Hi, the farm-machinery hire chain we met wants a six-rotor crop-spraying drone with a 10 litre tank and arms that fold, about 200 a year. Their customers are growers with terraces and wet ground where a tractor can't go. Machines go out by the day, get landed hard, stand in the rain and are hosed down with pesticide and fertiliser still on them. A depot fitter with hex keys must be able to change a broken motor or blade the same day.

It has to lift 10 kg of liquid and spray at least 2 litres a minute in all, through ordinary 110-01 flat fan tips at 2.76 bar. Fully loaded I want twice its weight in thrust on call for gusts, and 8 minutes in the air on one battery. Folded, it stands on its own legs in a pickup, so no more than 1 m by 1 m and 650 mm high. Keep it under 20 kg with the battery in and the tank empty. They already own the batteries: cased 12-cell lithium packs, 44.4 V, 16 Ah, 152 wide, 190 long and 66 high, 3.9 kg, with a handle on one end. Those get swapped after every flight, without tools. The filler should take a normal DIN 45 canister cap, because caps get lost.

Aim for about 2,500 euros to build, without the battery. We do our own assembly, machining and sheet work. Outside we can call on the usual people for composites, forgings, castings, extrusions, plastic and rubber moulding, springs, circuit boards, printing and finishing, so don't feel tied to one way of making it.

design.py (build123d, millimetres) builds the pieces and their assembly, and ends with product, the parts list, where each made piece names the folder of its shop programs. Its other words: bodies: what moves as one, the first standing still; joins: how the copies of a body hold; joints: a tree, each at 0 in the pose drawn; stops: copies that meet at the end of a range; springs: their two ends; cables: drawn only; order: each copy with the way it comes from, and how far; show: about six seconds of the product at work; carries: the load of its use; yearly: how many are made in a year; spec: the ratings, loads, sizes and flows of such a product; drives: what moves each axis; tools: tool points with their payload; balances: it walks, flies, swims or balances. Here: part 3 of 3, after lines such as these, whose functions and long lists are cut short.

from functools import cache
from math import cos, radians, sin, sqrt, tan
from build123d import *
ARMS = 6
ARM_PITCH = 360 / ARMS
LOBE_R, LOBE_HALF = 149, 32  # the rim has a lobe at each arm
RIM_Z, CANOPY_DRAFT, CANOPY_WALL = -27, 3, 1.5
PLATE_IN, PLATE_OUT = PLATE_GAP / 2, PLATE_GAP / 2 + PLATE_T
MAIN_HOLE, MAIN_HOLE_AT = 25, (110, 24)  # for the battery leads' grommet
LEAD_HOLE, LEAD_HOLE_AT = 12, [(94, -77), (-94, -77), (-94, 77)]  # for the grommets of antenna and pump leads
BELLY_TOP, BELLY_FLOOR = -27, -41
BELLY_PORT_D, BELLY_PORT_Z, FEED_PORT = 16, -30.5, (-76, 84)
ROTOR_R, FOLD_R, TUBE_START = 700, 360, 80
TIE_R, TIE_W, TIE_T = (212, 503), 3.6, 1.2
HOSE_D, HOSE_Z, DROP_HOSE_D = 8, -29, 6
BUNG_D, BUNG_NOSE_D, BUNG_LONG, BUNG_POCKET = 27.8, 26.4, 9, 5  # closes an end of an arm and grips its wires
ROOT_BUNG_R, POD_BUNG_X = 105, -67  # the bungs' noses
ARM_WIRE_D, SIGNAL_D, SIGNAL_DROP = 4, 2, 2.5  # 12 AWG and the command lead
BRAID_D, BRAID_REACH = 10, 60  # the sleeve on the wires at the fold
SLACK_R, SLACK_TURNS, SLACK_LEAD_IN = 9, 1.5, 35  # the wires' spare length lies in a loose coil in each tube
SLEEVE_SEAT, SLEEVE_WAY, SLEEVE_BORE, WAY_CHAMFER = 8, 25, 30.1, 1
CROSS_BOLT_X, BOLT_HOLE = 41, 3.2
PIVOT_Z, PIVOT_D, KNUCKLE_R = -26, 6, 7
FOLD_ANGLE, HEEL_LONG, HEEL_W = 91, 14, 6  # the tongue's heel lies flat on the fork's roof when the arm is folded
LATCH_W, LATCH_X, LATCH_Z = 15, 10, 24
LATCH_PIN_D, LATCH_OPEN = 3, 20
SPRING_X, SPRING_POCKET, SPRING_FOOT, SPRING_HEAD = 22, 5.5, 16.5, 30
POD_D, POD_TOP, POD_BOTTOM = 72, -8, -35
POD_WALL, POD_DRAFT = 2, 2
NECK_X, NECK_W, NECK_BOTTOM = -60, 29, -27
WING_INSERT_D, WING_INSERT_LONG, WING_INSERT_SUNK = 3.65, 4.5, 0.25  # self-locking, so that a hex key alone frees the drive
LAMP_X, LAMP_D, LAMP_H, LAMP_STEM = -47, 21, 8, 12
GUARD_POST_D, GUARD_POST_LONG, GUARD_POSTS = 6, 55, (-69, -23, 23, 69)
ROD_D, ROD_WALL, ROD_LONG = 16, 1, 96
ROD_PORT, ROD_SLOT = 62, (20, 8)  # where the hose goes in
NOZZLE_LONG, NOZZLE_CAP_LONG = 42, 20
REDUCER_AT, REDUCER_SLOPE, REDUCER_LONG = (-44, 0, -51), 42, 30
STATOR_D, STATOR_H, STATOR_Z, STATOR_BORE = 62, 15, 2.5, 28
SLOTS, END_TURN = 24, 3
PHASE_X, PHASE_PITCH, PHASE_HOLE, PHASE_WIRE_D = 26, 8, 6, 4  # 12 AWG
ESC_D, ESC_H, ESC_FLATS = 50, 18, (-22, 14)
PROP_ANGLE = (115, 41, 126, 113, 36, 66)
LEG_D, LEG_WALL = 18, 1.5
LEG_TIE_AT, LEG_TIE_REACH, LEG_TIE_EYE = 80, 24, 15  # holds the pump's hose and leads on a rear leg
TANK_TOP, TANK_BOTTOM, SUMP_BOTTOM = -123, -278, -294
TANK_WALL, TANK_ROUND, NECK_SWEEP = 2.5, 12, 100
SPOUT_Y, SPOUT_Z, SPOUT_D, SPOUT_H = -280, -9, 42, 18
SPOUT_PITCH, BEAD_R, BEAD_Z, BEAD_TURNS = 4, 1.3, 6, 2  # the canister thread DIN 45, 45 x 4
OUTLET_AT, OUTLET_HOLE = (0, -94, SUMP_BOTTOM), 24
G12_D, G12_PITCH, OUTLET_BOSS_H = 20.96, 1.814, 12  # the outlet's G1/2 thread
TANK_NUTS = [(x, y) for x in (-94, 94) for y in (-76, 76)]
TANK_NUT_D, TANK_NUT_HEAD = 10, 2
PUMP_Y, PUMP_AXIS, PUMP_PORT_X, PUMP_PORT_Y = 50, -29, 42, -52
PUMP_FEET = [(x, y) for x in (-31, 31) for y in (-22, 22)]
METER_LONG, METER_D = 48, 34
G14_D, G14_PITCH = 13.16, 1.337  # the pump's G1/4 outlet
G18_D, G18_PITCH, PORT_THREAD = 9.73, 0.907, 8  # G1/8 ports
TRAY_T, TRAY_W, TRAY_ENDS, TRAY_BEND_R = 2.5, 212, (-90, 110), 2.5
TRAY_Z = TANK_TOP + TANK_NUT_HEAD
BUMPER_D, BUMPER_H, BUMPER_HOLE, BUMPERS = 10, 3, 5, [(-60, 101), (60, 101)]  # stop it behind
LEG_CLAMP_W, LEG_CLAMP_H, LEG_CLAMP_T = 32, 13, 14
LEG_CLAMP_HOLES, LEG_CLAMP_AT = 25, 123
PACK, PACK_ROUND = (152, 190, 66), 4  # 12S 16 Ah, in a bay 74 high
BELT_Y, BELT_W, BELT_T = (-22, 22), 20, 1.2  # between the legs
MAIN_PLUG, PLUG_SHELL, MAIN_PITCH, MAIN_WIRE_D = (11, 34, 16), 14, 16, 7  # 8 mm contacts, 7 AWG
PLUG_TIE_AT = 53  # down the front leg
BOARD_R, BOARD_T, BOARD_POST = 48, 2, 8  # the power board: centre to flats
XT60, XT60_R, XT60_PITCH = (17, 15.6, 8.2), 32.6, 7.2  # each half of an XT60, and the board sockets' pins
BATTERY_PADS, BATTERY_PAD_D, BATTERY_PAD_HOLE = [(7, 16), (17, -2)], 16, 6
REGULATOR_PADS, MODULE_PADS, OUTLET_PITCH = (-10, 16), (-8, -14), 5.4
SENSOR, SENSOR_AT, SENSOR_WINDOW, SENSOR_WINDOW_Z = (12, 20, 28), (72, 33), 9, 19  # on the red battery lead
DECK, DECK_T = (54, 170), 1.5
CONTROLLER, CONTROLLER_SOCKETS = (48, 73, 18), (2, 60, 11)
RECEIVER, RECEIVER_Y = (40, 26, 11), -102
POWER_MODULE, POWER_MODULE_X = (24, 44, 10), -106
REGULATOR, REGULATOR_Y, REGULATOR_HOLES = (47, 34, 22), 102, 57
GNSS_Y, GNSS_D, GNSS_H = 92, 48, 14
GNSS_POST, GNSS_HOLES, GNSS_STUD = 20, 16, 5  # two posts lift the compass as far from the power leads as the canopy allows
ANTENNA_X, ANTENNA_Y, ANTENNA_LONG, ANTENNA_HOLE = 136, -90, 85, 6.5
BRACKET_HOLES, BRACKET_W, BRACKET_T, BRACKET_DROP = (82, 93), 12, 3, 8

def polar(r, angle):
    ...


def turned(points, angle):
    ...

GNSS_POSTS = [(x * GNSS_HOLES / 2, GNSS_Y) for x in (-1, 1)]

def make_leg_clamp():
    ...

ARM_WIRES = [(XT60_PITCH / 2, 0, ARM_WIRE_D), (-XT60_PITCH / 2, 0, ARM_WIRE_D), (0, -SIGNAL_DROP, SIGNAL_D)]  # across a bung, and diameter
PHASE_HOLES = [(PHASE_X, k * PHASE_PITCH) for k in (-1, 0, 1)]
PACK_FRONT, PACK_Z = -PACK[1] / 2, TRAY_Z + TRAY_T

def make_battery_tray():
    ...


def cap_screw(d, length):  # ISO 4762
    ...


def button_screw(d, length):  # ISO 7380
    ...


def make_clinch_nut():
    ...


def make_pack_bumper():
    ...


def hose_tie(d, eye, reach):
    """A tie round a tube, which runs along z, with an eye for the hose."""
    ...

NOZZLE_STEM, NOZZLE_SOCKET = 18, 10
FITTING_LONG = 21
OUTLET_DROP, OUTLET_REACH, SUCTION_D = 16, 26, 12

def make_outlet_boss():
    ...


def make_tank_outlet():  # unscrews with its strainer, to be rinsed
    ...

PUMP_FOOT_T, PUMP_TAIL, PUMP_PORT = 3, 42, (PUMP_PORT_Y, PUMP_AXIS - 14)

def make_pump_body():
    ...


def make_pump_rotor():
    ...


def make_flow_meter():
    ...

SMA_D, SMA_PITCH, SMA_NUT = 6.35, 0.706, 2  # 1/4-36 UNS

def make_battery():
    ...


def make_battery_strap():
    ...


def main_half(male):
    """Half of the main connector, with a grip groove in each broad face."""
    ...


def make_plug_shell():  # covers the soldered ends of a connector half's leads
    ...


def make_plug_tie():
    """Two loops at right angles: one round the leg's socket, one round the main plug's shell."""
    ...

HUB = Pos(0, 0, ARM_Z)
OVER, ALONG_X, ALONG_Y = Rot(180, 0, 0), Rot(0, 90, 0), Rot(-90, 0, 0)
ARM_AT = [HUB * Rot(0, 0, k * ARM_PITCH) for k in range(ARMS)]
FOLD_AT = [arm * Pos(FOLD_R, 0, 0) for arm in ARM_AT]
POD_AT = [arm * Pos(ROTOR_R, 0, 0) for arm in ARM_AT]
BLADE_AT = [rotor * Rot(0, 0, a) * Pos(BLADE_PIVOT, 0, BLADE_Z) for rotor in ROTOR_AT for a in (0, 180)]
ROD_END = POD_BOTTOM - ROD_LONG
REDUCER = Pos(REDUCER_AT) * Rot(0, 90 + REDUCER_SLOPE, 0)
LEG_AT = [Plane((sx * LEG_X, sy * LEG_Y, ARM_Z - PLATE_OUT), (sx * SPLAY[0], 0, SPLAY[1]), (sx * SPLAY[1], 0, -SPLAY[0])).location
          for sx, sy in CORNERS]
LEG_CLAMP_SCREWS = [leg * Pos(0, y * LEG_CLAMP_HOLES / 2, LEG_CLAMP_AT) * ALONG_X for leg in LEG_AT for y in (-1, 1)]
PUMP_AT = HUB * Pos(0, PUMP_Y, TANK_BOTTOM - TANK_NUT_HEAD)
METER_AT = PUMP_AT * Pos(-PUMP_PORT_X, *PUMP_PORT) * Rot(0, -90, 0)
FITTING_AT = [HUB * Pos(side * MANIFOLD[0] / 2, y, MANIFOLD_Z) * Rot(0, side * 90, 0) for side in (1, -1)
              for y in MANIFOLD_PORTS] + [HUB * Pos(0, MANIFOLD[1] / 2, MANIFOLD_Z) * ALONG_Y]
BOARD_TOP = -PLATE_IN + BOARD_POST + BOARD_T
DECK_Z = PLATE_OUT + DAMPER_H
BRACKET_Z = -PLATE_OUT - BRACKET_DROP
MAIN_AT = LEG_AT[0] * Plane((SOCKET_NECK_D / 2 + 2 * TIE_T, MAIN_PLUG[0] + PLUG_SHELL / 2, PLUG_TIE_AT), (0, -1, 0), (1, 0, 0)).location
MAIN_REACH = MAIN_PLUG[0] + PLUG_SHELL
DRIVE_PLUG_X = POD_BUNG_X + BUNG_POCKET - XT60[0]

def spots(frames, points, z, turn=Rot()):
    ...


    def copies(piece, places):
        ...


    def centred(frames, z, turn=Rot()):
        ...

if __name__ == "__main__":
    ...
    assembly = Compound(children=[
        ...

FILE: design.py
        *copies(button_screw(5, 12), spots([HUB], TANK_NUTS, TRAY_Z + TRAY_T) + spots([PUMP_AT], PUMP_FEET, -PUMP_FOOT_T, OVER)),  # Tank screw
        HUB * Pos(OUTLET_AT) * make_outlet_boss(),  # Outlet boss-1
        HUB * Pos(OUTLET_AT) * Pos(0, 0, -OUTLET_BOSS_H) * make_tank_outlet(),  # Tank outlet-1
        PUMP_AT * make_pump_body(),  # Pump body-1
        PUMP_AT * make_pump_rotor(),  # Pump rotor-1
        METER_AT * make_flow_meter(),  # Flow meter-1
        HUB * Pos(0, 0, TRAY_Z) * make_battery_tray(),  # Battery tray-1
        *copies(make_leg_clamp(), [leg * Pos(0, 0, LEG_CLAMP_AT) * Rot(0, 0, a) for a in (180, 0) for leg in LEG_AT]),  # Leg clamp
        *copies(cap_screw(3, 30), centred(LEG_CLAMP_SCREWS, LEG_CLAMP_H)),  # Leg clamp screw
        *copies(make_clinch_nut(), centred(LEG_CLAMP_SCREWS, -LEG_CLAMP_H - TRAY_T, OVER)),  # Tray nut
        *copies(make_pack_bumper(), spots([HUB], BUMPERS, PACK_Z)),  # Pack bumper
        HUB * Pos(0, 0, PACK_Z) * make_battery(),  # Battery-1
        *copies(make_battery_strap(), spots([HUB], [(0, y) for y in BELT_Y], TRAY_Z)),  # Battery strap
        LEG_AT[2] * Pos(0, 0, LEG_TIE_AT) * hose_tie(LEG_D, LEG_TIE_EYE, LEG_TIE_REACH),  # Leg tie-1
        LEG_AT[0] * Pos(0, 0, PLUG_TIE_AT) * make_plug_tie(),  # Plug tie-1
        MAIN_AT * main_half(True),  # Main plug-1
        MAIN_AT * Pos(MAIN_PLUG[0], 0, 0) * make_plug_shell(),  # Plug shell-1
        MAIN_AT * main_half(False),  # Main socket-1
        MAIN_AT * Pos(-MAIN_REACH, 0, 0) * make_plug_shell(),  # Socket shell-1
    ])


# ---------------------------------------------------------------- the product

ALLOY, STRONG_ALLOY, CAST_ALLOY, NYLON = "aluminium 6061-T6", "aluminium 7075-T6", "aluminium A380", "PA6-GF30"
BLACK, CARBON, BLACK_PLASTIC = "#17181b anodised", "#24262b anodised", "black plastic"
STAINLESS = "stainless steel"


def made(folder, material, finish, **more):
    return {"folder": folder, "material": material, "finish": finish, **more}


def bought(name, material, finish, grams, **more):
    return {"bought": name, "material": material, "finish": finish, "grams": grams, **more}


def standard(size, finish=STAINLESS):
    return {"bought": size, "finish": finish}


def thread(male, d, pitch, z0, z1):
    return {"male": male, "d": d, "pitch": pitch, "from": [0, 0, z0], "to": [0, 0, z1]}


NOZZLE = "spray nozzle with 6 mm push-in inlet, anti-drip valve, strainer, wing cap and 110-01 flat fan tip, 0.38 l/min at 2.76 bar"
PUMP = "diaphragm pump with brushless motor, 12 V 45 W, 3.5 l/min, 5 bar, with bypass, 12 mm push-in inlet and G1/4 outlet"
MOTOR = "frameless outrunner motor 6215, 24 slots and 28 poles, 180 rpm/V, 50 V 60 A, varnished"
MAIN_MALE = "anti-spark battery plug, male, 8 mm contacts, 150 A, 300 A for 10 s, with its back shell"
MAIN_FEMALE = "anti-spark battery socket, female, 8 mm contacts, 150 A, 300 A for 10 s, with its back shell"
PIECES = {
    "Bottom plate": made("bottom_plate", ALLOY, CARBON),
    "Rim seal": made("rim_seal", "foam", "black foam"),
    "Top plate": made("top_plate", ALLOY, CARBON),
    "Deck": made("deck", ALLOY, CARBON),
    "Canopy": made("canopy", "ASA", "white plastic"),
    "Belly shell": made("belly_shell", "ASA", "white plastic"),
    "Root saddle": made("root_saddle", ALLOY, BLACK),
    "Root cap": made("root_cap", ALLOY, BLACK),
    "Arm collar": made("arm_collar", "rubber EPDM", "black rubber"),
    "Canopy block": made("canopy_block", ALLOY, BLACK),
    "Antenna bracket": made("antenna_bracket", STRONG_ALLOY, BLACK),
    "Power board": made("power_board", "FR4", "green plastic"),
    "Manifold": made("manifold", "acetal (POM)", BLACK_PLASTIC),
    "Inner tube": made("inner_tube", ALLOY, CARBON),
    "Outer tube": made("outer_tube", ALLOY, CARBON),
    "Tube bung": made("tube_bung", "rubber EPDM", "black rubber"),
    "Inner socket": made("inner_socket", ALLOY, BLACK),
    "Outer socket": made("outer_socket", ALLOY, BLACK),
    "Latch": made("latch", STRONG_ALLOY, BLACK),
    "Latch spring": made("latch_spring", "stainless steel 304", STAINLESS),
    "Pod": made("pod", CAST_ALLOY, "#17181b paint"),
    "Pod cap": made("pod_cap", CAST_ALLOY, "#17181b paint"),
    "Guard plate": made("guard_plate", ALLOY, BLACK),
    "Guard ring": made("guard_ring", ALLOY, BLACK),
    "Motor base": made("motor_base", ALLOY, BLACK),
    "Bell cap": made("bell_cap", ALLOY, BLACK),
    "Bell lid": made("bell_lid", ALLOY, "aluminium"),
    "Motor shaft": made("motor_shaft", "stainless steel 303", STAINLESS),
    "Bearing spacer": made("bearing_spacer", ALLOY, "aluminium"),
    "Blade bush": made("blade_bush", "stainless steel 303", STAINLESS),
    "Blade eye": made("blade_eye", ALLOY, "dark grey anodised"),
    "Propeller saddle": made("prop_saddle", ALLOY, BLACK),
    "Propeller strap": made("prop_strap", ALLOY, BLACK),
    "Clockwise blade": made("blade_cw", NYLON, "#9a9ca3 plastic"),

    "Anticlockwise blade": made("blade_ccw", NYLON, "#9a9ca3 plastic"),
    "Drop rod": made("drop_rod", ALLOY, CARBON),
    "Leg socket": made("leg_socket", ALLOY, BLACK),
    "Leg": made("leg", ALLOY, CARBON),
    "Skid": made("skid", ALLOY, CARBON),
    "Tee half": made("tee_half", NYLON, BLACK_PLASTIC),
    "Foam sleeve": made("foam_sleeve", "foam", "black foam"),
    "Tank": made("tank", "HDPE", "white plastic"),
    "Battery tray": made("battery_tray", "aluminium 5052-H32", BLACK),
    "Leg clamp": made("leg_clamp", ALLOY, BLACK),

    "Stator": bought(MOTOR, "laminated silicon steel, wound with copper", "copper", 195),
    "Magnet ring": bought(MOTOR, "steel ring with neodymium magnets", "black paint", 105),
    "Speed controller": bought("speed controller 80 A, 12 cells 50.4 V, field-oriented, potted in a finned aluminium case", "aluminium",
                               "dark grey paint", 75),
    "Lamp": bought("LED navigation lamp, green, 12 V 1 W", "PC", "#19d9a0 plastic", 4),
    "Flight controller": bought("flight controller for sprayers, 5 V 3 W, with inertial sensors and barometer", "aluminium",
                                "dark grey paint", 85),
    "Satellite receiver": bought("GNSS receiver with compass, 5 V 0.5 W", "ABS", "light grey plastic", 35,
                                 threads=[{"male": False, "d": 3, "pitch": 0.5, "from": [x, 0, 0], "to": [x, 0, GNSS_STUD + 1]}
                                          for x, _ in GNSS_POSTS]),
    "Current sensor": bought("Hall current sensor 300 A, 5 V 0.1 W, 9 mm window, potted", "PBT", BLACK_PLASTIC, 18),
    "Power module": bought("power module 12 cells to 5 V 3 A, with fuse and voltage sensing", "aluminium", "dark grey paint", 28),
    "Radio receiver": bought("radio receiver 2.4 GHz, 5 V 0.7 W, two antennas", "ABS", BLACK_PLASTIC, 16),
    "Pump regulator": bought("pump regulator 15-60 V to 12 V 6 A, potted, with fuse", "aluminium", "dark grey paint", 72),
    "Antenna": bought("whip antenna 2.4 GHz, SMA", "TPE", BLACK_PLASTIC, 7, threads=[thread(False, SMA_D, SMA_PITCH, 0, 8)]),
    "Antenna socket": bought("SMA bulkhead socket, right-angled", "brass", "black paint", 4,
                             threads=[thread(True, SMA_D, SMA_PITCH, -BRACKET_T, SMA_NUT + 7)]),
    "Antenna nut": bought("SMA bulkhead nut 1/4-36, hexagon 8, 2 thick", "brass", "black paint", 0.4,
                          threads=[thread(False, SMA_D, SMA_PITCH, 0, SMA_NUT)]),
    "Battery": bought("smart lithium polymer pack 12S 44.4 V 16 Ah 25C, cased, with protection board, thermistor and balance socket",
                      "lithium polymer", "#2b2d31 plastic", 3900),
    "Pack bumper": bought("rubber stem bumper 10 x 3, for a 5 mm hole", "rubber EPDM", "black rubber", 0.4),
    "Battery strap": bought("hook-and-loop battery strap 20 x 500, rubber-lined", "fabric", "black fabric", 12, flexible=True),
    "Arm power socket": bought("XT60PW board socket, 60 A", "PA6", "#f0b020 plastic", 4),
    "Arm power plug": bought("XT60 cable plug, 60 A", "PA6", "#f0b020 plastic", 4),
    "Drive socket": bought("XT60I cable socket with signal pin, 60 A", "PA6", "#f0b020 plastic", 4),
    "Drive plug": bought("XT60I cable plug with signal pin, 60 A", "PA6", "#f0b020 plastic", 4),
    "Main plug": bought(MAIN_MALE, "PA6", "#f0a828 plastic", 22),
    "Plug shell": bought(MAIN_MALE, "PA6", BLACK_PLASTIC, 3),
    "Main socket": bought(MAIN_FEMALE, "PA6", "#f0a828 plastic", 22),  # comes on the pack's leads: the live contacts are the shrouded ones
    "Socket shell": bought(MAIN_FEMALE, "PA6", BLACK_PLASTIC, 3),
    "Pump body": bought(PUMP, "PP", BLACK_PLASTIC, 270,
                        threads=[{"male": False, "d": G14_D, "pitch": G14_PITCH, "from": [-PUMP_PORT_X, *PUMP_PORT],
                                  "to": [9 - PUMP_PORT_X, *PUMP_PORT]}]),
    "Pump rotor": bought(PUMP, "steel", "steel", 90),
    "Flow meter": bought("turbine flow meter 0.3 to 6 l/min, 5 V, G1/4 in with O-ring, 8 mm push-in out", "acetal", BLACK_PLASTIC,
                         28, threads=[thread(True, G14_D, G14_PITCH, 0, -8)]),
    "Outlet boss": bought("spin-weld tank boss G1/2, flange 32", "HDPE", "white plastic", 6,
                          threads=[thread(False, G12_D, G12_PITCH, -OUTLET_BOSS_H, TANK_WALL)]),
    "Tank outlet": bought("tank outlet G1/2 with FKM O-ring, 50 mesh strainer and swivelling 12 mm push-in elbow", "PP", BLACK_PLASTIC,
                          18, threads=[thread(True, G12_D, G12_PITCH, 0, OUTLET_BOSS_H)]),
    "Filler cap": bought("vented canister cap DIN 45, 45 x 4, with liner", "PP", "white plastic", 14),
    "Nozzle body": bought(NOZZLE, "acetal", BLACK_PLASTIC, 22, threads=[thread(True, 15, 1.5, -NOZZLE_LONG, -NOZZLE_LONG - 6)]),
    "Nozzle cap": bought(NOZZLE, "acetal", "#10c49a plastic", 6, threads=[thread(False, 15, 1.5, 0, -6)]),
    "Hose reducer": bought("push-in reducer, 8 to 6 mm tube, 10 bar", "PBT", "#1d2a44 plastic", 5),
    "Hose fitting": bought("push-in fitting G1/8, 8 mm tube, straight, 10 bar, with O-ring, for water", "acetal", BLACK_PLASTIC, 5,
                           threads=[thread(True, G18_D, G18_PITCH, 0, -6)]),
    "Hose tie": bought("cable tie 3.6 x 200 with hose eye, UV-stabilised nylon", "pa66", BLACK_PLASTIC, 1, flexible=True),
    "Leg tie": bought("cable tie 3.6 x 200 with bundle eye, UV-stabilised nylon", "pa66", BLACK_PLASTIC, 1, flexible=True),
    "Plug tie": bought("double cable tie 3.6 x 200 with swivel, UV-stabilised nylon", "pa66", BLACK_PLASTIC, 1.5, flexible=True),
    "Damper": bought("hollow silicone damping ball 12 x 10, 0.6 N/mm, for 6 mm holes", "silicone", "black rubber", 0.6, flexible=True),
    "Skid plug": bought("rubber end plug for tube dia. 18 x 1.5", "rubber EPDM", "black rubber", 1.5),
    "Phase grommet": bought("sleeve grommet 4.1 x 6 x 5", "silicone", "black rubber", 0.12),
    "Main grommet": bought("rubber grommet for a 25 mm hole, 25 x 19, 2 mm panel", "rubber", "black rubber", 2.5, flexible=True),
    "Lead grommet": bought("rubber grommet for a 12 mm hole, 12 x 8, 2 mm panel", "rubber", "black rubber", 0.95, flexible=True),
    "Hatch edging": bought("rubber edge trim 4 x 4 for a 2 mm panel, cut to 535", "rubber EPDM", "black rubber", 7, flexible=True),
    "Tank insert": bought("spin-weld insert M5, blind, flange 16, with a stainless thread moulded in", "HDPE", "white plastic", 4,
                          threads=[thread(False, 5, 0.8, TANK_NUT_HEAD, -11)]),
    "Guard post": bought("round standoff M3 x 55, female-female, 6 across, aluminium", "aluminium", BLACK, 4,
                         threads=[thread(False, 3, 0.5, 0, 8), thread(False, 3, 0.5, GUARD_POST_LONG, GUARD_POST_LONG - 8)]),
    "Belly post": bought("hexagon standoff M3 x 20, female-female, 5.5 across flats, aluminium", "aluminium", BLACK, 1.1,
                         threads=[thread(False, 3, 0.5, 0, 10), thread(False, 3, 0.5, 20, 10)]),
    "Receiver post": bought("hexagon standoff M3 x 20, male-female, 5.5 across flats, aluminium", "aluminium", BLACK, 1.3,
                            threads=[thread(False, 3, 0.5, 0, 8), thread(True, 3, 0.5, GNSS_POST, GNSS_POST + GNSS_STUD)]),
    "Board post": bought("hexagon standoff M3 x 8, female-female, 5.5 across flats, brass", "brass", "brass", 1.4,
                         threads=[thread(False, 3, 0.5, 0, 4), thread(False, 3, 0.5, BOARD_POST, 4)]),
    "Bracket spacer": bought("aluminium round spacer M3 x 8, plain, outside 6", "aluminium", BLACK, 0.44),
    "Pivot screw": bought("shoulder screw 6 x 20, M5, ISO 7379, 12.9, zinc flake coated", "alloy steel 12.9", "zinc steel", 8.2,
                          threads=[thread(True, 5, 0.8, -2.4, -9.5)]),
    "Pivot bush": bought("wrapped bush 6 x 8 x 10, bronze and PTFE", "bronze", "bronze", 1.7),
    "Pod insert": bought("screw-locking wire thread insert M3 x 4.5, stainless", "stainless steel 304", STAINLESS, 0.12,
                         threads=[thread(False, 3, 0.5, 0, WING_INSERT_LONG)]),
    "Blade washer": bought("shim washer 6.2 x 16 x 0.5, hard stainless", "stainless spring steel 301", STAINLESS, 0.7),
    "Disc spring": bought("stainless disc spring 12.5 x 6.2 x 0.35, 0.8 high, 130 N at half its travel", "stainless spring steel 301",
                          STAINLESS, 0.25, flexible=True),
    "Shaft washer": bought("heavy washer 4.3 x 12 x 1.6, DIN 7349, stainless, 200 HV", "stainless steel 304", STAINLESS, 1.25),
    "Wave washer": bought("wave spring washer for a 22 mm bearing, 21.6 x 17.8 x 0.3, 30 N at 1.2 high", "spring steel", "blackened steel",
                          0.28, flexible=True),
    "Bearing outer ring": standard("BEARING 6900"),
    "Bearing inner ring": standard("BEARING 6900"),
    "Latch pin": standard("ISO2338 3x24"),
    "Root pin": standard("ISO2338 4x8"),
    "Motor dowel": standard("ISO2338 2.5x8"),
    "Pivot washer": standard("ISO7089 M5"),
    "Pivot nut": standard("ISO7040 M5"),
    "Tray nut": standard("CLINCH M3"),
    "Nozzle screw": standard("TAPPING 2.9x6.5"),
    "Blade screw": standard("ISO10642 M4x25"),
    "Canopy screw": standard("ISO7380 M3x8", "brass"),
    "Guard screw": standard("ISO7380 M3x8", "black paint"),
    "Post screw": standard("ISO7380 M3x8", "black paint"),
    **{f"{use} nut": standard("ISO10511 M3") for use in ("Regulator", "Bracket", "Tube", "Leg", "Tee", "Skid")},
    **{f"{use} screw": standard(f"ISO7380 {size}")
       for use, size in {"Block": "M3x8", "Belly": "M3x8", "Lid": "M3x8", "Board": "M3x5", "Receiver": "M3x8", "Regulator": "M3x10",
                         "Bracket": "M3x18", "Manifold": "M3x10", "Controller": "M3x10", "Socket": "M4x10", "Shaft": "M4x10",
                         "Tank": "M5x12"}.items()},
    **{f"{use} screw": standard(f"ISO4762 {size}") for use, size in {"Root": "M3x30", "Saddle": "M3x10", "Pod": "M3x12", "Motor": "M3x35",
            "Propeller": "M3x35", "Tee": "M3x14", "Leg clamp": "M3x30"}.items()},
    "Tube bolt": standard("ISO4762 M3x40"),
    "Skid bolt": standard("ISO4762 M3x30"),
    "Leg bolt": standard("ISO4762 M3x30"),
}

EVERY_ARM = range(ARMS)


def one(piece, index):
    return f"{piece}-{index + 1}"


def some(piece, count, first=0):
    return [one(piece, first + i) for i in range(count)]


def of_arm(k, **per_arm):
    """The copies on arm k, from each piece's count an arm."""
    return [copy for piece, count in per_arm.items() for copy in some(piece.replace("_", " "), count, k * count)]


def blades(k):
    return some("Anticlockwise blade" if k % 2 else "Clockwise blade", 2, k // 2 * 2)


def point(frame, *xyz):
    return [round(v, 3) for v in (frame * Pos(*xyz)).position]


def way(frame, *xyz):
    return [round(v, 6) for v in ((frame * Pos(*xyz)).position - frame.position).normalized()]


BODIES = {"frame": ["Bottom plate-1"], "pump rotor": ["Pump rotor-1"], "filler cap": ["Filler cap-1"],
          "main socket": ["Main socket-1", "Socket shell-1"]}
JOINS, JOINTS, STOPS, SPRINGS, DRIVES = [], [], [], [], []
BLADE_SWING = 91
ACROSS = [(k * ARM_PITCH + 90 - PROP_ANGLE[k] + 90) % 180 - 90 for k in EVERY_ARM]  # turns each propeller square to its arm
for k in EVERY_ARM:
    n, fold, pod = k + 1, FOLD_AT[k], POD_AT[k]
    BODIES[f"outer arm {n}"] = of_arm(k, Outer_socket=1, Outer_tube=1, Pivot_bush=1, Latch_pin=1, Latch_spring=1, Pod=1, Pod_cap=1,
                                      Pod_screw=4, Pod_insert=4, Lamp=1, Speed_controller=1, Controller_screw=2, Guard_plate=1, Motor_screw=4,
                                      Guard_post=4, Guard_ring=1, Guard_screw=4, Post_screw=4, Motor_base=1, Phase_grommet=3, Stator=1,
                                      Bearing_outer_ring=2, Drop_rod=1, Nozzle_body=1, Nozzle_cap=1, Nozzle_screw=1, Hose_reducer=1,
                                      Motor_dowel=2, Wave_washer=1, Drive_socket=1, Drive_plug=1)
    BODIES[f"outer arm {n}"] += [one(piece, 2 * k + 1) for piece in ("Tube bolt", "Tube nut", "Tube bung", "Hose tie")]
    BODIES[f"latch {n}"] = [one("Latch", k)]
    BODIES[f"rotor {n}"] = of_arm(k, Bell_cap=1, Magnet_ring=1, Motor_shaft=1, Bearing_inner_ring=2, Bearing_spacer=1, Shaft_washer=1,
                                  Shaft_screw=1, Propeller_saddle=1, Propeller_strap=1, Propeller_screw=2, Blade_screw=2, Blade_bush=2,
                                  Blade_washer=4, Disc_spring=4, Bell_lid=1, Lid_screw=2)
    JOINS += [[one(a, k), one(b, k), how] for a, b, how in (
        ("Arm collar", "Inner tube", "press"), ("Inner socket", "Inner tube", "glue"), ("Outer socket", "Outer tube", "glue"),
        ("Pivot bush", "Outer socket", "press"), ("Latch pin", "Outer socket", "press"),
        ("Lamp", "Pod", "glue"), ("Drop rod", "Pod", "glue"), ("Stator", "Motor base", "glue"), ("Magnet ring", "Bell cap", "glue"),
        ("Motor shaft", "Bell cap", "press"))]
    JOINS += [[one("Root pin", k), one("Root saddle", 2 * k), "press"], [one("Tube bung", 2 * k), one("Inner tube", k), "press"],
              [one("Tube bung", 2 * k + 1), one("Outer tube", k), "press"], [one("Drive plug", k), one("Tube bung", 2 * k + 1), "press"]]
    # The wire inserts spring outward and grip the pod's threads
    JOINS += [[fitted, one("Pod", k), "press"] for fitted in of_arm(k, Motor_dowel=2, Pod_insert=4)]
    for seat, screws in (("Motor shaft", {"Shaft screw": 1}), ("Bell cap", {"Propeller screw": 2, "Lid screw": 2}),
                         ("Propeller saddle", {"Blade screw": 2})):
        JOINS += [[locked, one(seat, k), "glue"] for locked in of_arm(k, **screws)]
    # The connectors' sprung contacts grip, and let go by hand
    JOINS += [[one(f"{use} plug", k), one(f"{use} socket", k), "press"] for use in ("Arm power", "Drive")]
    JOINS += [[one("Arm power socket", k), "Power board-1", "solder"], [one("Hose tie", 2 * k), one("Inner tube", k), "tie"],
              [one("Hose tie", 2 * k + 1), one("Outer tube", k), "tie"]]
    JOINS += [[sleeve, one("Motor base", k), "press"] for sleeve in of_arm(k, Phase_grommet=3)]
    # The lower outer ring also gets retaining compound, since the tower grows more than it does when warm
    JOINS += [[one("Bearing outer ring", 2 * k), one("Motor base", k), "press"]]
    JOINS += [[inner, one("Motor shaft", k), "press"] for inner in of_arm(k, Bearing_inner_ring=2)]
    JOINTS += [
        {"name": f"fold {n}", "type": "hinge", "on": "frame", "moves": f"outer arm {n}", "at": point(fold, 0, 0, PIVOT_Z),
         "axis": way(fold, 0, 1, 0), "range": [0, FOLD_ANGLE],
         "after": {f"latch {n}": LATCH_OPEN, f"rotor {n}": ACROSS[k]}, "holds_by": [one("Latch", k), one("Inner socket", k)]},
        # While the arm is folded, the spring turns the latch 9 degrees past 0, onto its front heel
        {"name": f"latch {n}", "type": "hinge", "on": f"outer arm {n}", "moves": f"latch {n}", "at": point(fold, LATCH_X, 0, LATCH_Z),
         "axis": way(fold, 0, 1, 0), "range": [0, LATCH_OPEN]},
        {"name": f"rotor {n}", "type": "hinge", "on": f"outer arm {n}", "moves": f"rotor {n}", "at": point(pod, 0, 0, 0),
         "axis": [0, 0, 1]}]
    STOPS += [{"joint": f"fold {n}", "at": at, "between": [one("Outer socket", k), one("Inner socket", k)]} for at in (0, FOLD_ANGLE)]
    STOPS += [{"joint": f"latch {n}", "at": at, "between": [one("Latch", k), one(socket_half, k)]}
              for at, socket_half in ((0, "Inner socket"), (LATCH_OPEN, "Outer socket"))]
    SPRINGS += [{"copy": one("Latch spring", k), "from": [f"outer arm {n}", point(fold, SPRING_X, 0, SPRING_FOOT)],
                 "to": [f"latch {n}", point(fold, SPRING_X, 0, SPRING_HEAD)]}]
    # The motor's ratings: with this propeller it hovers 26 kg at 3300 rpm and 1.2 N m, and gives 106 N at 5200 rpm and 3 N m
    DRIVES += [{"joint": f"rotor {n}", "by": [one("Stator", k), one("Magnet ring", k)], "rated": 1.5, "peak": 3, "speed": 6500 * 6}]
    for i, letter in enumerate("ab"):
        name = f"blade {n}{letter}"
        BODIES[name] = [blades(k)[i], one("Blade eye", 2 * k + i)]
        JOINS += [[*BODIES[name], "overmould"]]
        JOINTS += [{"name": name, "type": "hinge", "on": f"rotor {n}", "moves": name, "at": point(BLADE_AT[2 * k + i], 0, 0, 0),
                    "axis": [0, 0, 1], "range": [-BLADE_SWING, BLADE_SWING],
                    "holds_by": [one("Blade washer", 4 * k + 2 * i + 1), blades(k)[i]]}]
JOINTS += [
    {"name": "pump", "type": "hinge", "on": "frame", "moves": "pump rotor", "at": point(PUMP_AT, 0, 0, PUMP_AXIS), "axis": [0, 1, 0]},
    {"name": "filler cap", "type": "screw", "on": "frame", "moves": "filler cap", "at": point(HUB, 0, SPOUT_Y, SPOUT_Z), "axis": [0, 0, 1],
     "pitch": SPOUT_PITCH, "range": [0, 1080], "comes_out": True},
    # The pack's socket stays on by the grip of its sprung contacts, which are not drawn
    {"name": "main socket", "type": "slide", "on": "frame", "moves": "main socket", "at": point(MAIN_AT, 0, 0, MAIN_PLUG[2] / 2),
     "axis": way(MAIN_AT, -1, 0, 0), "range": [0, 12], "comes_out": True}]
DRIVES += [{"joint": "pump", "by": ["Pump body-1", "Pump rotor-1"], "rated": 0.1, "peak": 0.2, "speed": 3000 * 6}]
# The modules and the rim seal sit on double-sided tape, which peels off for a change
JOINS += [[module, base, "glue"] for module, base in (("Flight controller-1", "Deck-1"), ("Power module-1", "Top plate-1"),
                                                      ("Radio receiver-1", "Bottom plate-1"), ("Current sensor-1", "Bottom plate-1"),
                                                      ("Rim seal-1", "Bottom plate-1"))]
JOINS += [["Plug tie-1", "Leg socket-1", "tie"], ["Plug tie-1", "Plug shell-1", "tie"], ["Leg tie-1", "Leg-3", "tie"]]
JOINS += [[insert, "Tank-1", "weld"] for insert in (*some("Tank insert", 8), "Outlet boss-1")]  # spin-welded
JOINS += [[nut, "Battery tray-1", "press"] for nut in some("Tray nut", 8)]  # self-clinching
# The straps close with hook and loop
JOINS += [[strap, held, "tie"] for strap in some("Battery strap", 2) for held in ("Battery-1", "Battery tray-1")]
for i in range(4):
    skid = one("Skid", i // 2)
    JOINS += [[one("Foam sleeve", i), skid, "press"], [one("Skid plug", i), skid, "press"]]


# Supply rails
#   44.4 V (50.4 V full), 70 A in hover, 276 A for seconds with all six motors at their peak: one 12S pack (400 A), its 150 A /
#     300 A anti-spark connector, which is the hard disconnect, and 7 AWG leads to the power board. The pack's protection board trips
#     on a short circuit only; no fuse lies in the motors' supply, since one that blows in flight drops the aircraft. The pack comes
#     out after each flight, and is charged through its connector and its balance socket
#   a Hall sensor on the red lead gives the flight controller the whole current: it counts the charge, holds the mean over 10 s to
#     150 A, and takes the current's field off the compass's reading
#   each rotor motor: its own 80 A speed controller in the pod, 11 A in hover and 46 A peak (57 A in the phases, on 12 AWG); an XT60
#     on the power board, a twisted 12 AWG pair with the flight controller's signal lead, and an XT60I in the tube's end, where the
#     whole drive unplugs; the controller's 12 V outlet feeds the lamp
#   12 V 6 A: pump regulator, on the power board's 5 A fuse, set by the flight controller; it drives the pump
#   5 V 3 A: power module, on the power board's 2 A fuse; it feeds the flight controller, and through it the satellite receiver,
#     the radio receiver, the current sensor and the flow meter
#   There are no brakes, encoders or stop button: the radio disarms the motors, and a controller stops when its signal is lost
RED, WIRE, SIGNAL, CLEAR = "#c8232c rubber", "black rubber", "light grey plastic", "#e3eeee plastic"
X, Y, Z = (1, 0, 0), (0, 1, 0), (0, 0, 1)
BACK_X, BACK_Y, BACK_Z = (-1, 0, 0), (0, -1, 0), (0, 0, -1)
BRAID_Z, PLUG_Z, CONTROLLER_Z = -7, BOARD_TOP + XT60[2] / 2, DECK_Z + DECK_T + 7
SUPPLY_Z, LEAD_Z = POD_TOP - 6, POD_TOP - 12
PORT_Z, OUTLET_Z = TANK_BOTTOM - TANK_NUT_HEAD + PUMP_PORT[1], OUTLET_AT[2] - OUTLET_BOSS_H - OUTLET_DROP
PACK_MID, WINDOW_Z = PACK_Z + PACK[2] / 2, SENSOR_WINDOW_Z - PLATE_IN
REGULATOR_FRONT, MODULE_SIDE = REGULATOR_Y - REGULATOR[1] / 2, POWER_MODULE_X + POWER_MODULE[0] / 2
CONTROLLER_SIDE = CONTROLLER[0] / 2 + CONTROLLER_SOCKETS[0]
ARM_LAY = [(2.05, 1), (-2.05, 1), (0, -1.9)]  # where red, black and signal lie in an arm's bundle
CABLES = []


def cable(d, finish, *runs):
    CABLES.append({"d": d, "finish": finish, "through": [station for stations in runs for station in stations]})


def run(*stations, frame=HUB, body="frame"):
    """A stretch of cable on one body: points, each with its direction, given in a frame."""
    return [[body, point(frame, *at), way(frame, *heading)] for at, heading in stations]


def slack(x0, x1, lay):
    """A wire twists about the others and coils along a tube, with the length that the fold, or the drive's socket, draws out."""
    quarters = round(4 * SLACK_TURNS)
    step = (x1 - x0 - 2 * SLACK_LEAD_IN) / quarters
    return [((x0 + SLACK_LEAD_IN + i * step, y + dy, z + dz), (step / radians(90), -z, y)) for i in range(quarters + 1)
            for y, z in [polar(SLACK_R, 90 * i)] for dy, dz in turned([lay], -360 * (i + 1) / (quarters + 2))]


def over_fold(k, y, z):
    """Under the hinge's cross bolts, and from one socket into the other."""
    reach = (BRAID_REACH, CROSS_BOLT_X, SLEEVE_SEAT)
    return (run(*[((-x, y, BRAID_Z + z), X) for x in reach], frame=FOLD_AT[k])
            + run(*[((x, y, BRAID_Z + z), X) for x in reach[::-1]], frame=FOLD_AT[k], body=f"outer arm {k + 1}"))


def through_arm(k, wire):
    """Through the root's bung and both tubes to the drive's socket."""
    (y, z, _), lay, end = ARM_WIRES[wire], ARM_LAY[wire], ROTOR_R - FOLD_R + DRIVE_PLUG_X - XT60[0]
    return (run(*[((x, y, -z), X) for x in (ROOT_BUNG_R - BUNG_LONG, ROOT_BUNG_R)], *slack(ROOT_BUNG_R, FOLD_R - BRAID_REACH, lay),
                frame=ARM_AT[k])
            + over_fold(k, *lay) + run(*slack(BRAID_REACH, end, lay), ((end, y, z), X), frame=FOLD_AT[k], body=f"outer arm {k + 1}"))


for k in EVERY_ARM:
    outer, arm, fold, pod = f"outer arm {k + 1}", ARM_AT[k], FOLD_AT[k], POD_AT[k]
    side = 1 if cos(radians(k * ARM_PITCH)) > 0 else -1
    rank = round(sin(radians(k * ARM_PITCH)) / sin(radians(ARM_PITCH)))  # front -1, middle 0, rear 1
    # Power and signal to the drive's socket, in a braided sleeve at the fold, and on from its plug to the speed controller
    for wire, finish in enumerate((RED, WIRE)):
        cable(ARM_WIRE_D, finish, run(((BOARD_R + XT60[0], ARM_WIRES[wire][0], PLUG_Z), X), frame=arm), through_arm(k, wire))
    cable(SIGNAL_D, SIGNAL, run(((side * CONTROLLER_SIDE, rank * 16, CONTROLLER_Z), (side, 0, 0)),
                                ((side * 38, rank * 22, PLATE_OUT + 2), BACK_Z)),
          run(((TUBE_START - 6, 0, 4), X), frame=arm), through_arm(k, 2))
    cable(BRAID_D, "black fabric", over_fold(k, 0, 0))
    for (y, z, d), finish in zip(ARM_WIRES, (RED, WIRE, SIGNAL)):
        cable(d, finish, run(*[((POD_BUNG_X + x, y, z), X) for x in (BUNG_POCKET, BUNG_LONG)], ((ESC_FLATS[0], y, SUPPLY_Z + z), X),
                             frame=pod, body=outer))
    # The motor's three phases, and the lamp
    for x, y in PHASE_HOLES:
        cable(PHASE_WIRE_D, WIRE, run(((ESC_FLATS[1], y, LEAD_Z), X), ((x, y, POD_TOP), Z), ((x, y, STATOR_Z - END_TURN), Z), frame=pod,
                                      body=outer))
    cable(1.5, WIRE, run(((ESC_FLATS[0], 8, LEAD_Z + 1), BACK_X), ((LAMP_X + 8, 4, NECK_BOTTOM + 9), (-1, -0.2, 0)),
                         ((LAMP_X, 2, NECK_BOTTOM + POD_WALL + 1), BACK_Z), frame=pod, body=outer))
    dip = 3 if side < 0 < rank else 0  # this arm's hose passes under the pressure hose
    # The hose from the manifold along the arm, and the thin one into the drop rod
    cable(HOSE_D, CLEAR, run(((0, 0, FITTING_LONG - 10), Z), ((0, 0, FITTING_LONG), Z), frame=FITTING_AT[(1 if side > 0 else 4) + rank]),
          run(((side * 63, rank * 51, BELLY_PORT_Z - dip), (0, rank, -dip / 16))) if rank else [],
          run(((-58, FEED_PORT[1] - 2, BELLY_FLOOR + 4.4), Y)) if dip else [],
          run(((124, 0, BELLY_PORT_Z - 0.5 - dip), (1, 0, dip / 24)), ((LOBE_R, 0, RIM_Z - 5), X), ((TIE_R[0], 0, HOSE_Z), X), frame=arm),
          run(((-30, 11, -40), X), frame=fold), run(((30, 11, -40), X), frame=fold, body=outer),
          run(((TIE_R[1], 0, HOSE_Z), X), ((600, 0, HOSE_Z - 1), X), frame=arm, body=outer),
          run(((0, 0, 0), Z), ((0, 0, 15), Z), frame=pod * REDUCER, body=outer))
    cable(DROP_HOSE_D, CLEAR, run(((0, 0, 18), Z), ((0, 0, REDUCER_LONG), Z), frame=pod * REDUCER, body=outer),
          run(((-ROD_D / 2 + 0.5, 0, POD_BOTTOM - ROD_PORT), (0.6, 0, -1)), ((0, 0, ROD_END + NOZZLE_STEM), BACK_Z),
              ((0, 0, ROD_END + NOZZLE_STEM - NOZZLE_SOCKET), BACK_Z), frame=pod, body=outer))


def up_the_leg(x, y):
    """Through the leg tie's eye, beside the way that the pack slides out."""
    return run(*[((x, LEG_TIE_REACH + y, down), BACK_Z) for down in (LEG_CLAMP_AT + 40, LEG_TIE_AT)], frame=LEG_AT[2])


# Suction hose, and the pressure hose from the flow meter to the manifold
cable(SUCTION_D, CLEAR, run(((10, OUTLET_AT[1], OUTLET_Z), X), ((PUMP_PORT_X, OUTLET_AT[1], OUTLET_Z), X),
                            ((PUMP_PORT_X + 46, -48, (OUTLET_Z + PORT_Z) / 2), Y),
                            *[((x, PUMP_Y + PUMP_PORT_Y, PORT_Z), BACK_X) for x in (PUMP_PORT_X, PUMP_PORT_X - 16)]))
cable(HOSE_D, CLEAR, run(((0, 0, METER_LONG - 12), Z), ((0, 0, METER_LONG), Z), frame=METER_AT), run(((-150, 28, -298), (-0.5, 0.6, 0.6))),
      up_the_leg(0, 3),
      run(((*FEED_PORT, BELLY_PORT_Z + 2), X), ((-27, FEED_PORT[1] + 4, BELLY_PORT_Z + 2), X)),
      run(((0, 0, FITTING_LONG), BACK_Z), ((0, 0, 3), BACK_Z), frame=FITTING_AT[-1]))

# Battery leads: the pack's own to its socket, and from the main plug to the power board. The red one passes through the current
# sensor and the black one beside it; they cross once, so that their fields cancel at the compass
for lane, (finish, side) in enumerate(((RED, -1), (WIRE, 1))):
    contact = side * MAIN_PITCH / 2, MAIN_PLUG[2] / 2
    cable(MAIN_WIRE_D, finish, run(((52 - 6 * side, PACK_FRONT, PACK_MID), BACK_Y),
                                   ((92 - 5 * side, -138 - 4 * side, -75 + 5 * side), (1, 0, 0.35))),
          run(((-MAIN_REACH, *contact), X), frame=MAIN_AT, body="main socket"))
    cable(MAIN_WIRE_D, finish, run(((MAIN_REACH, *contact), X), frame=MAIN_AT),
          run(((126 - 9 * side, 6 + 2 * side, -53 + 5 * side), (-0.3, 1, 0.5)),
              ((MAIN_HOLE_AT[0] - 2 * side, MAIN_HOLE_AT[1] + 3.3 * side, -PLATE_OUT + 1), (-0.3, 0.3 + 0.1 * side, 1)),
              *[((SENSOR_AT[0] + x * SENSOR[0] / 2, SENSOR_AT[1] + 14 * lane, WINDOW_Z + 5 * lane), BACK_X) for x in (1, -1)],
              ((38 + 2 * side, 30 + side, 10 + 4 * side), (-1, -0.7 - 0.4 * side, 0)),
              ((*BATTERY_PADS[lane], BOARD_TOP + 1), (-0.4, -0.4 - 0.2 * side, -1))))
cable(2, SIGNAL, run(((SENSOR_AT[0] - SENSOR[0] / 2, SENSOR_AT[1] - 6, WINDOW_Z + 6), (-1, -0.5, 0)),
                     ((52, 12, PLATE_OUT + 2), (-0.3, -0.2, 1)), ((CONTROLLER_SIDE, 8, CONTROLLER_Z), BACK_X)))

# Power board to pump regulator and to power module
cable(3.5, RED, run(((*REGULATOR_PADS, BOARD_TOP + 1), Z), ((-6, 34, 9), (0.3, 1, 0)), ((8, REGULATOR_FRONT, -6), Y)))
cable(3, RED, run(((*MODULE_PADS, BOARD_TOP + 1), Z), ((-44, -8, PLATE_OUT), (-0.6, 0, 1)), ((-66, -6, PLATE_OUT + 6), BACK_X),
                  ((MODULE_SIDE, -8, PLATE_OUT + 5), BACK_X)))
# Power module, satellite receiver, radio receiver and pump regulator to the flight controller
cable(3, WIRE, run(((MODULE_SIDE, 8, PLATE_OUT + 5), X), ((-CONTROLLER_SIDE, 8, CONTROLLER_Z), X)))
cable(3, WIRE, run(((0, GNSS_Y - GNSS_D / 2, PLATE_OUT + GNSS_POST + 4), BACK_Y), ((-16, 50, CONTROLLER_Z + 3), (-1, -0.3, -0.1)),
                   ((-42, 37, CONTROLLER_Z), BACK_Y), ((-CONTROLLER_SIDE, 26, CONTROLLER_Z), X)))
cable(2, SIGNAL, run(((0, RECEIVER_Y + RECEIVER[1] / 2, -PLATE_IN + 6), Y), ((12, -50, 6), (0.4, 1, 0.4)), ((37, -29, PLATE_OUT + 2), Z),
                     ((CONTROLLER_SIDE, -26, CONTROLLER_Z), BACK_X)))
cable(2, SIGNAL, run(((0, REGULATOR_FRONT, -3), BACK_Y), ((14, 50, 10), (0.5, -1, 0.3)), ((37, 29, PLATE_OUT + 2), Z),
                     ((CONTROLLER_SIDE, 26, CONTROLLER_Z), BACK_X)))
# Pump to its regulator, and flow meter to flight controller
GROMMET_X, GROMMET_Y = LEAD_HOLE_AT[-1]
cable(3.5, WIRE, run(((0, PUMP_Y + PUMP_TAIL, PORT_Z), Y), ((-40, 122, -316), BACK_X), ((-142, 84, -262), (-0.4, -0.3, 1))),
      up_the_leg(-3.8, -3),
      run(((GROMMET_X + 1.2, GROMMET_Y, -PLATE_OUT + 1), (0.15, 0, 1)), ((-72, 45, 4), (1, -1, 0)), ((-30, 42, 9), (1, 0.3, 0)),
          ((-10, REGULATOR_FRONT, -6), Y)))
cable(2, SIGNAL, run(((0, METER_D / 2, METER_LONG / 2), Y), frame=METER_AT), run(((-136, 60, -277), (-0.5, 0.3, 0.8))),
      up_the_leg(-0.3, -4.5),
      run(((GROMMET_X - 1.8, GROMMET_Y - 1, -PLATE_OUT), (0.3, 0, 1)), ((-76, 42, 9), (1, -1, 0.1)),
          ((-38, 4, PLATE_OUT + 2), (0, -0.2, 1)), ((-CONTROLLER_SIDE, 3, CONTROLLER_Z + 4), X)))
# Antennas to the radio receiver
for side, hole_at in zip((1, -1), LEAD_HOLE_AT):
    cable(1.5, WIRE, run(((side * (ANTENNA_X - 4), ANTENNA_Y, BRACKET_Z - BRACKET_T - 3.5), (-side, 0.5, 0)),
                         ((side * 108, -78, -34), (-side, 0.2, 0.3)),
                         ((*hole_at, -PLATE_OUT), (-0.3 * side, 0, 1)), ((side * 82, -79, -13), (-side, -0.3, 0)),
                         ((side * 56, -95, -17), (-side, -0.55, 0)), ((side * RECEIVER[0] / 2, RECEIVER_Y, -PLATE_IN + 4), (-side, 0, 0))))



def put(names, heading=Z, travel=30, frame=HUB):
    return {"put": [names] if isinstance(names, str) else names, "from": way(frame, *heading), "travel": travel}


def motor_steps(k):
    low, high = (of_arm(k, Bearing_outer_ring=2, Bearing_inner_ring=2)[i::2] for i in (0, 1))
    return [{"put": of_arm(k, Motor_base=1)}, put(of_arm(k, Phase_grommet=3), BACK_Z), put(low, BACK_Z),
            put(of_arm(k, Bearing_spacer=1, Wave_washer=1)), put(high), put(of_arm(k, Stator=1)),
            {"group": f"bell {k + 1}", "steps": [{"put": of_arm(k, Bell_cap=1)}, put(of_arm(k, Magnet_ring=1), BACK_Z),
                                                 put(of_arm(k, Motor_shaft=1), Z, 40), put(of_arm(k, Bell_lid=1)),
                                                 put(of_arm(k, Lid_screw=2))]}, put(f"@bell {k + 1}", Z, 40),
            put(of_arm(k, Shaft_washer=1), BACK_Z), put(of_arm(k, Shaft_screw=1), BACK_Z), put(of_arm(k, Speed_controller=1), BACK_Z),
            put(of_arm(k, Controller_screw=2), BACK_Z)]


def drive_steps(k):
    """A drive is built and wired on the bench. On the aircraft it is plugged to the arm's lead, which its slack lets out of the tube.
    Its own leads are short, so plug and bung go in as the pod slides on, pushed home through the open cradle."""
    arm, bench = ARM_AT[k], [
        {"put": of_arm(k, Pod=1)}, put(of_arm(k, Motor_dowel=2, Pod_insert=4)), put(of_arm(k, Lamp=1), BACK_Z),
        {"group": f"motor {k + 1}", "steps": motor_steps(k)}, put(f"@motor {k + 1}", Z, 40), put(of_arm(k, Guard_plate=1), BACK_Z, 40),
        put(of_arm(k, Motor_screw=4), BACK_Z, 40), put(of_arm(k, Guard_post=4)), put(of_arm(k, Post_screw=4), BACK_Z),
        put(of_arm(k, Guard_ring=1)), put(of_arm(k, Guard_screw=4))]
    return [{"group": f"plug {k + 1}", "steps": [{"put": [one("Tube bung", 2 * k + 1)]}, put(of_arm(k, Drive_plug=1), BACK_X, 10, arm),
                                                 put(of_arm(k, Drive_socket=1), BACK_X, 10, arm)]},
            {"group": f"drive {k + 1}", "steps": bench}, put([f"@plug {k + 1}", f"@drive {k + 1}"], X, 60, arm)]


def arm_steps(k):
    arm = ARM_AT[k]
    return [{"put": of_arm(k, Outer_socket=1)}, put(of_arm(k, Pivot_bush=1), Y, 30, arm), put(of_arm(k, Latch_spring=1)),
            put(of_arm(k, Inner_socket=1), BACK_X, 30, arm), put(of_arm(k, Pivot_screw=1), Y, 40, arm),
            put(of_arm(k, Pivot_washer=1), BACK_Y, 20, arm), put(of_arm(k, Pivot_nut=1), BACK_Y, 20, arm), put(of_arm(k, Latch=1)),
            put(of_arm(k, Latch_pin=1), Y, 30, arm),
            put(of_arm(k, Inner_tube=1), BACK_X, 50, arm), put(of_arm(k, Outer_tube=1), X, 50, arm),
            put(of_arm(k, Tube_bolt=2), Y, 50, arm), put(of_arm(k, Tube_nut=2), BACK_Y, 20, arm),
            put(of_arm(k, Arm_collar=1), BACK_X, 90, arm), put(one("Tube bung", 2 * k), BACK_X, 30, arm)]


def all_arms(**per_arm):
    return [copy for k in EVERY_ARM for copy in of_arm(k, **per_arm)]


def skid_steps(side):
    leg, pair = LEG_AT[2 * side], 2 * side
    return [{"put": [one("Skid", side)]}, put(one("Foam sleeve", pair), Y, 170), put(one("Foam sleeve", pair + 1), BACK_Y, 170),
            put(one("Skid plug", pair), Y), put(one("Skid plug", pair + 1), BACK_Y),
            put(some("Tee half", 2, pair + 4), BACK_X, 30, leg), put(some("Leg", 2, pair), X, 30, leg),
            put(some("Tee half", 2, pair), X, 30, leg),
            put(some("Tee screw", 4, 2 * pair) + some("Skid bolt", 4, 2 * pair), X, 35, leg),
            put(some("Tee nut", 4, 2 * pair) + some("Skid nut", 4, 2 * pair), BACK_X, 20, leg)]


BLADE_BODIES = {name: pair for name, pair in BODIES.items() if name.startswith("blade")}
# Wires go through each arm before it is laid in, hoses and the other leads before the shells close
ORDER = [
    {"put": ["Bottom plate-1"]}, put("Rim seal-1", BACK_Z), put(["Main grommet-1", *some("Lead grommet", 3)]),
    put(some("Leg socket", 4), BACK_Z), put(some("Socket screw", 12)), put(some("Canopy block", 2)), put(some("Block screw", 4), BACK_Z),
    {"group": "manifold", "steps": [{"put": ["Manifold-1"]}, put(some("Hose fitting", 3), X), put(some("Hose fitting", 3, 3), BACK_X)]},
    put("@manifold", BACK_Z), put(some("Manifold screw", 2)),
    put(some("Belly post", 4), BACK_Z), put(some("Belly screw", 4)), put(some("Board post", 3)), put(some("Board screw", 3), BACK_Z),
    {"group": "board", "steps": [{"put": ["Power board-1"]}, put(all_arms(Arm_power_socket=1))]}, put("@board"),
    put(some("Board screw", 3, 3)), put("Hose fitting-7", Y, 10),

    put(["Pump regulator-1", "Radio receiver-1", "Current sensor-1"]), put(some("Regulator screw", 2)), put(some("Regulator nut", 2), BACK_Z),
    put(some("Bracket spacer", 4), BACK_Z), put(some("Antenna bracket", 2), BACK_Z), put(some("Bracket screw", 4), BACK_Z),
    put(some("Bracket nut", 4)), put(all_arms(Root_saddle=2)), put(all_arms(Root_pin=1)), put(all_arms(Saddle_screw=4), BACK_Z),
    *[step for k in EVERY_ARM for step in ({"group": f"arm {k + 1}", "steps": arm_steps(k)}, put(f"@arm {k + 1}", Z, 60))],
    *[put(one("Arm power plug", k), X, 10, ARM_AT[k]) for k in EVERY_ARM], put(all_arms(Root_cap=2)),
    {"group": "top", "steps": [
        {"put": ["Top plate-1"]}, put("Hatch edging-1"), put(some("Damper", 4)), put("Deck-1"),
        {"group": "receiver", "steps": [{"put": ["Satellite receiver-1"]}, put(some("Receiver post", 2), BACK_Z)]}, put("@receiver"),
        put(some("Receiver screw", 2), BACK_Z)]},
    put("@top"), put(some("Root screw", 4 * ARMS), Z, 35), put(["Flight controller-1", "Power module-1"]),
    put("Belly shell-1", BACK_Z), put(some("Belly screw", 4, 4), BACK_Z),
    *[step for side in (0, 1)
      for step in ({"group": f"skid {side + 1}", "steps": skid_steps(side)}, put(f"@skid {side + 1}", Z, 45, LEG_AT[2 * side]))],
    *[step for i, leg in enumerate(LEG_AT) for step in (put(one("Leg bolt", i), Y, 32, leg), put(one("Leg nut", i), BACK_Y, 10, leg),
                                                        put(one("Leg clamp", i), BACK_X, 20, leg))],
    {"group": "tank", "steps": [
        {"put": ["Tank-1"]}, put(some("Tank insert", 4)), put(some("Tank insert", 4, 4), BACK_Z), put("Outlet boss-1", BACK_Z),
        put("Tank outlet-1", BACK_Z, 50), put(["Pump body-1", "Pump rotor-1"], BACK_Z), put(some("Tank screw", 4, 4), BACK_Z),
        {"group": "tray", "steps": [{"put": ["Battery tray-1"]}, *[put(some("Tray nut", 4, 4 * side), BACK_X, 10, LEG_AT[2 * side])
                for side in (0, 1)], put(some("Pack bumper", 2))]}, put("@tray", Z, 40), put(some("Tank screw", 4))]},
    put("@tank", BACK_Y, 420),
    *[step for side in (0, 1)
      for step in (put(some("Leg clamp", 2, 4 + 2 * side), X, 20, LEG_AT[2 * side]),
                   put(some("Leg clamp screw", 4, 4 * side), X, 35, LEG_AT[2 * side]))], put("Flow meter-1", BACK_X, 12),
    *[step for k in EVERY_ARM for step in drive_steps(k)],
    put(all_arms(Pod_cap=1)), put(all_arms(Pod_screw=4)),
    put(all_arms(Drop_rod=1), BACK_Z, 40),
    *[step for k in EVERY_ARM
      for step in (put(of_arm(k, Nozzle_body=1, Nozzle_cap=1), BACK_Z), put(of_arm(k, Nozzle_screw=1), BACK_Y, 10, ARM_AT[k]),
                   put(of_arm(k, Hose_reducer=1), Y, 30, ARM_AT[k]))],
    {"put": [*all_arms(Hose_tie=2), "Leg tie-1"], "in_place": "tied"}, put("Canopy-1", Z, 90), put("Canopy screw-1", BACK_Y),
    put("Canopy screw-2", Y), put(some("Antenna socket", 2), BACK_Z, 15), put(some("Antenna nut", 2)), put(some("Antenna", 2)),
    put(all_arms(Propeller_saddle=1)), put(all_arms(Blade_bush=2)), put(all_arms(Blade_washer=4)[::2]),
    *[step for name, (blade_copy, eye) in BLADE_BODIES.items()
      for step in ({"group": name, "steps": [{"put": [eye]}, put(blade_copy)]}, put(f"@{name}"))],
    put(all_arms(Blade_washer=4)[1::2]), put(all_arms(Disc_spring=4)[::2]),
    put(all_arms(Disc_spring=4)[1::2]),
    put(all_arms(Propeller_strap=1)), put(all_arms(Propeller_screw=2), Z, 40), put(all_arms(Blade_screw=2)),
    {**put("Filler cap-1"), "lead": SPOUT_PITCH, "at": point(HUB, 0, SPOUT_Y, SPOUT_Z)},
    {"group": "main plug", "steps": [{"put": ["Main plug-1"]}, put("Plug shell-1", Y, 10)]}, put("@main plug", X),
    {"put": ["Plug tie-1"], "in_place": "tied"},
    # The pack slides in over the bumpers; the straps stay on the tray, and open at the side
    {"put": ["Battery-1"], "path": [[0, 0, BUMPER_H + 0.5], [0, 260, 0]]},
    {"put": some("Battery strap", 2), "in_place": "threaded"},
    {"group": "pack's socket", "steps": [{"put": ["Main socket-1"]}, put("Socket shell-1", BACK_Y, 10)]}, put("@pack's socket", BACK_Y, 12)]


def all_joints(name, value):
    return {f"{name} {k + 1}": value(k) for k in EVERY_ARM}


SPUN = all_joints("rotor", lambda k: ACROSS[k] + (1440 if k % 2 else -1440))
TUCKED = {f"blade {k + 1}{letter}": 80 * hand * (1 if sin(radians(PROP_ANGLE[k] + ACROSS[k] - k * ARM_PITCH)) > 0 else -1)
          for k in EVERY_ARM for letter, hand in (("a", 1), ("b", -1))}

product = {
    "name": "Six-rotor folding crop sprayer, 10 litres",
    "yearly": 200,
    "pieces": PIECES,
    "bodies": BODIES,
    "joins": JOINS,
    "joints": JOINTS,
    "stops": STOPS,
    "springs": SPRINGS,
    "drives": DRIVES,
    "cables": CABLES,
    "order": ORDER,
    "balances": True,
    "tools": [{"on": "Tank-1", "at": point(HUB, 0, -20, -180), "payload_kg": 10}],
    "carries": [{"on": ["Tank-1"], "newtons": 98}],
    "show": [
        {"move": {**SPUN, "pump": 2160}, "seconds": 3, "steady": True},
        {"move": {**TUCKED, **all_joints("latch", lambda k: LATCH_OPEN)}, "seconds": 0.7},
        {"move": all_joints("fold", lambda k: FOLD_ANGLE), "seconds": 1.2},
        {"move": all_joints("fold", lambda k: 0), "seconds": 1},
        {"move": {**dict.fromkeys(TUCKED, 0), **all_joints("latch", lambda k: 0)}, "seconds": 0.6}],
    "spec": {
        "grams": 15000,
        "volts": 44.4,
        "loads": [{"in": "Tank-1", "bar": 0.03}, {"in": "Manifold-1", "bar": 5}],  # the vented tank bears its liquid's head, the manifold the pump's pressure
        "flows": [
            {"of": "water", "bar": 0.03, "in": point(HUB, 0, SPOUT_Y, SPOUT_Z + 10),
             "out": point(HUB, OUTLET_REACH - 4, OUTLET_AT[1], OUTLET_Z), "bore": 5},
            {"of": "water", "bar": 5, "in": point(FITTING_AT[-1], 0, 0, 1), "out": point(FITTING_AT[0], 0, 0, 1), "bore": 5}]},
}
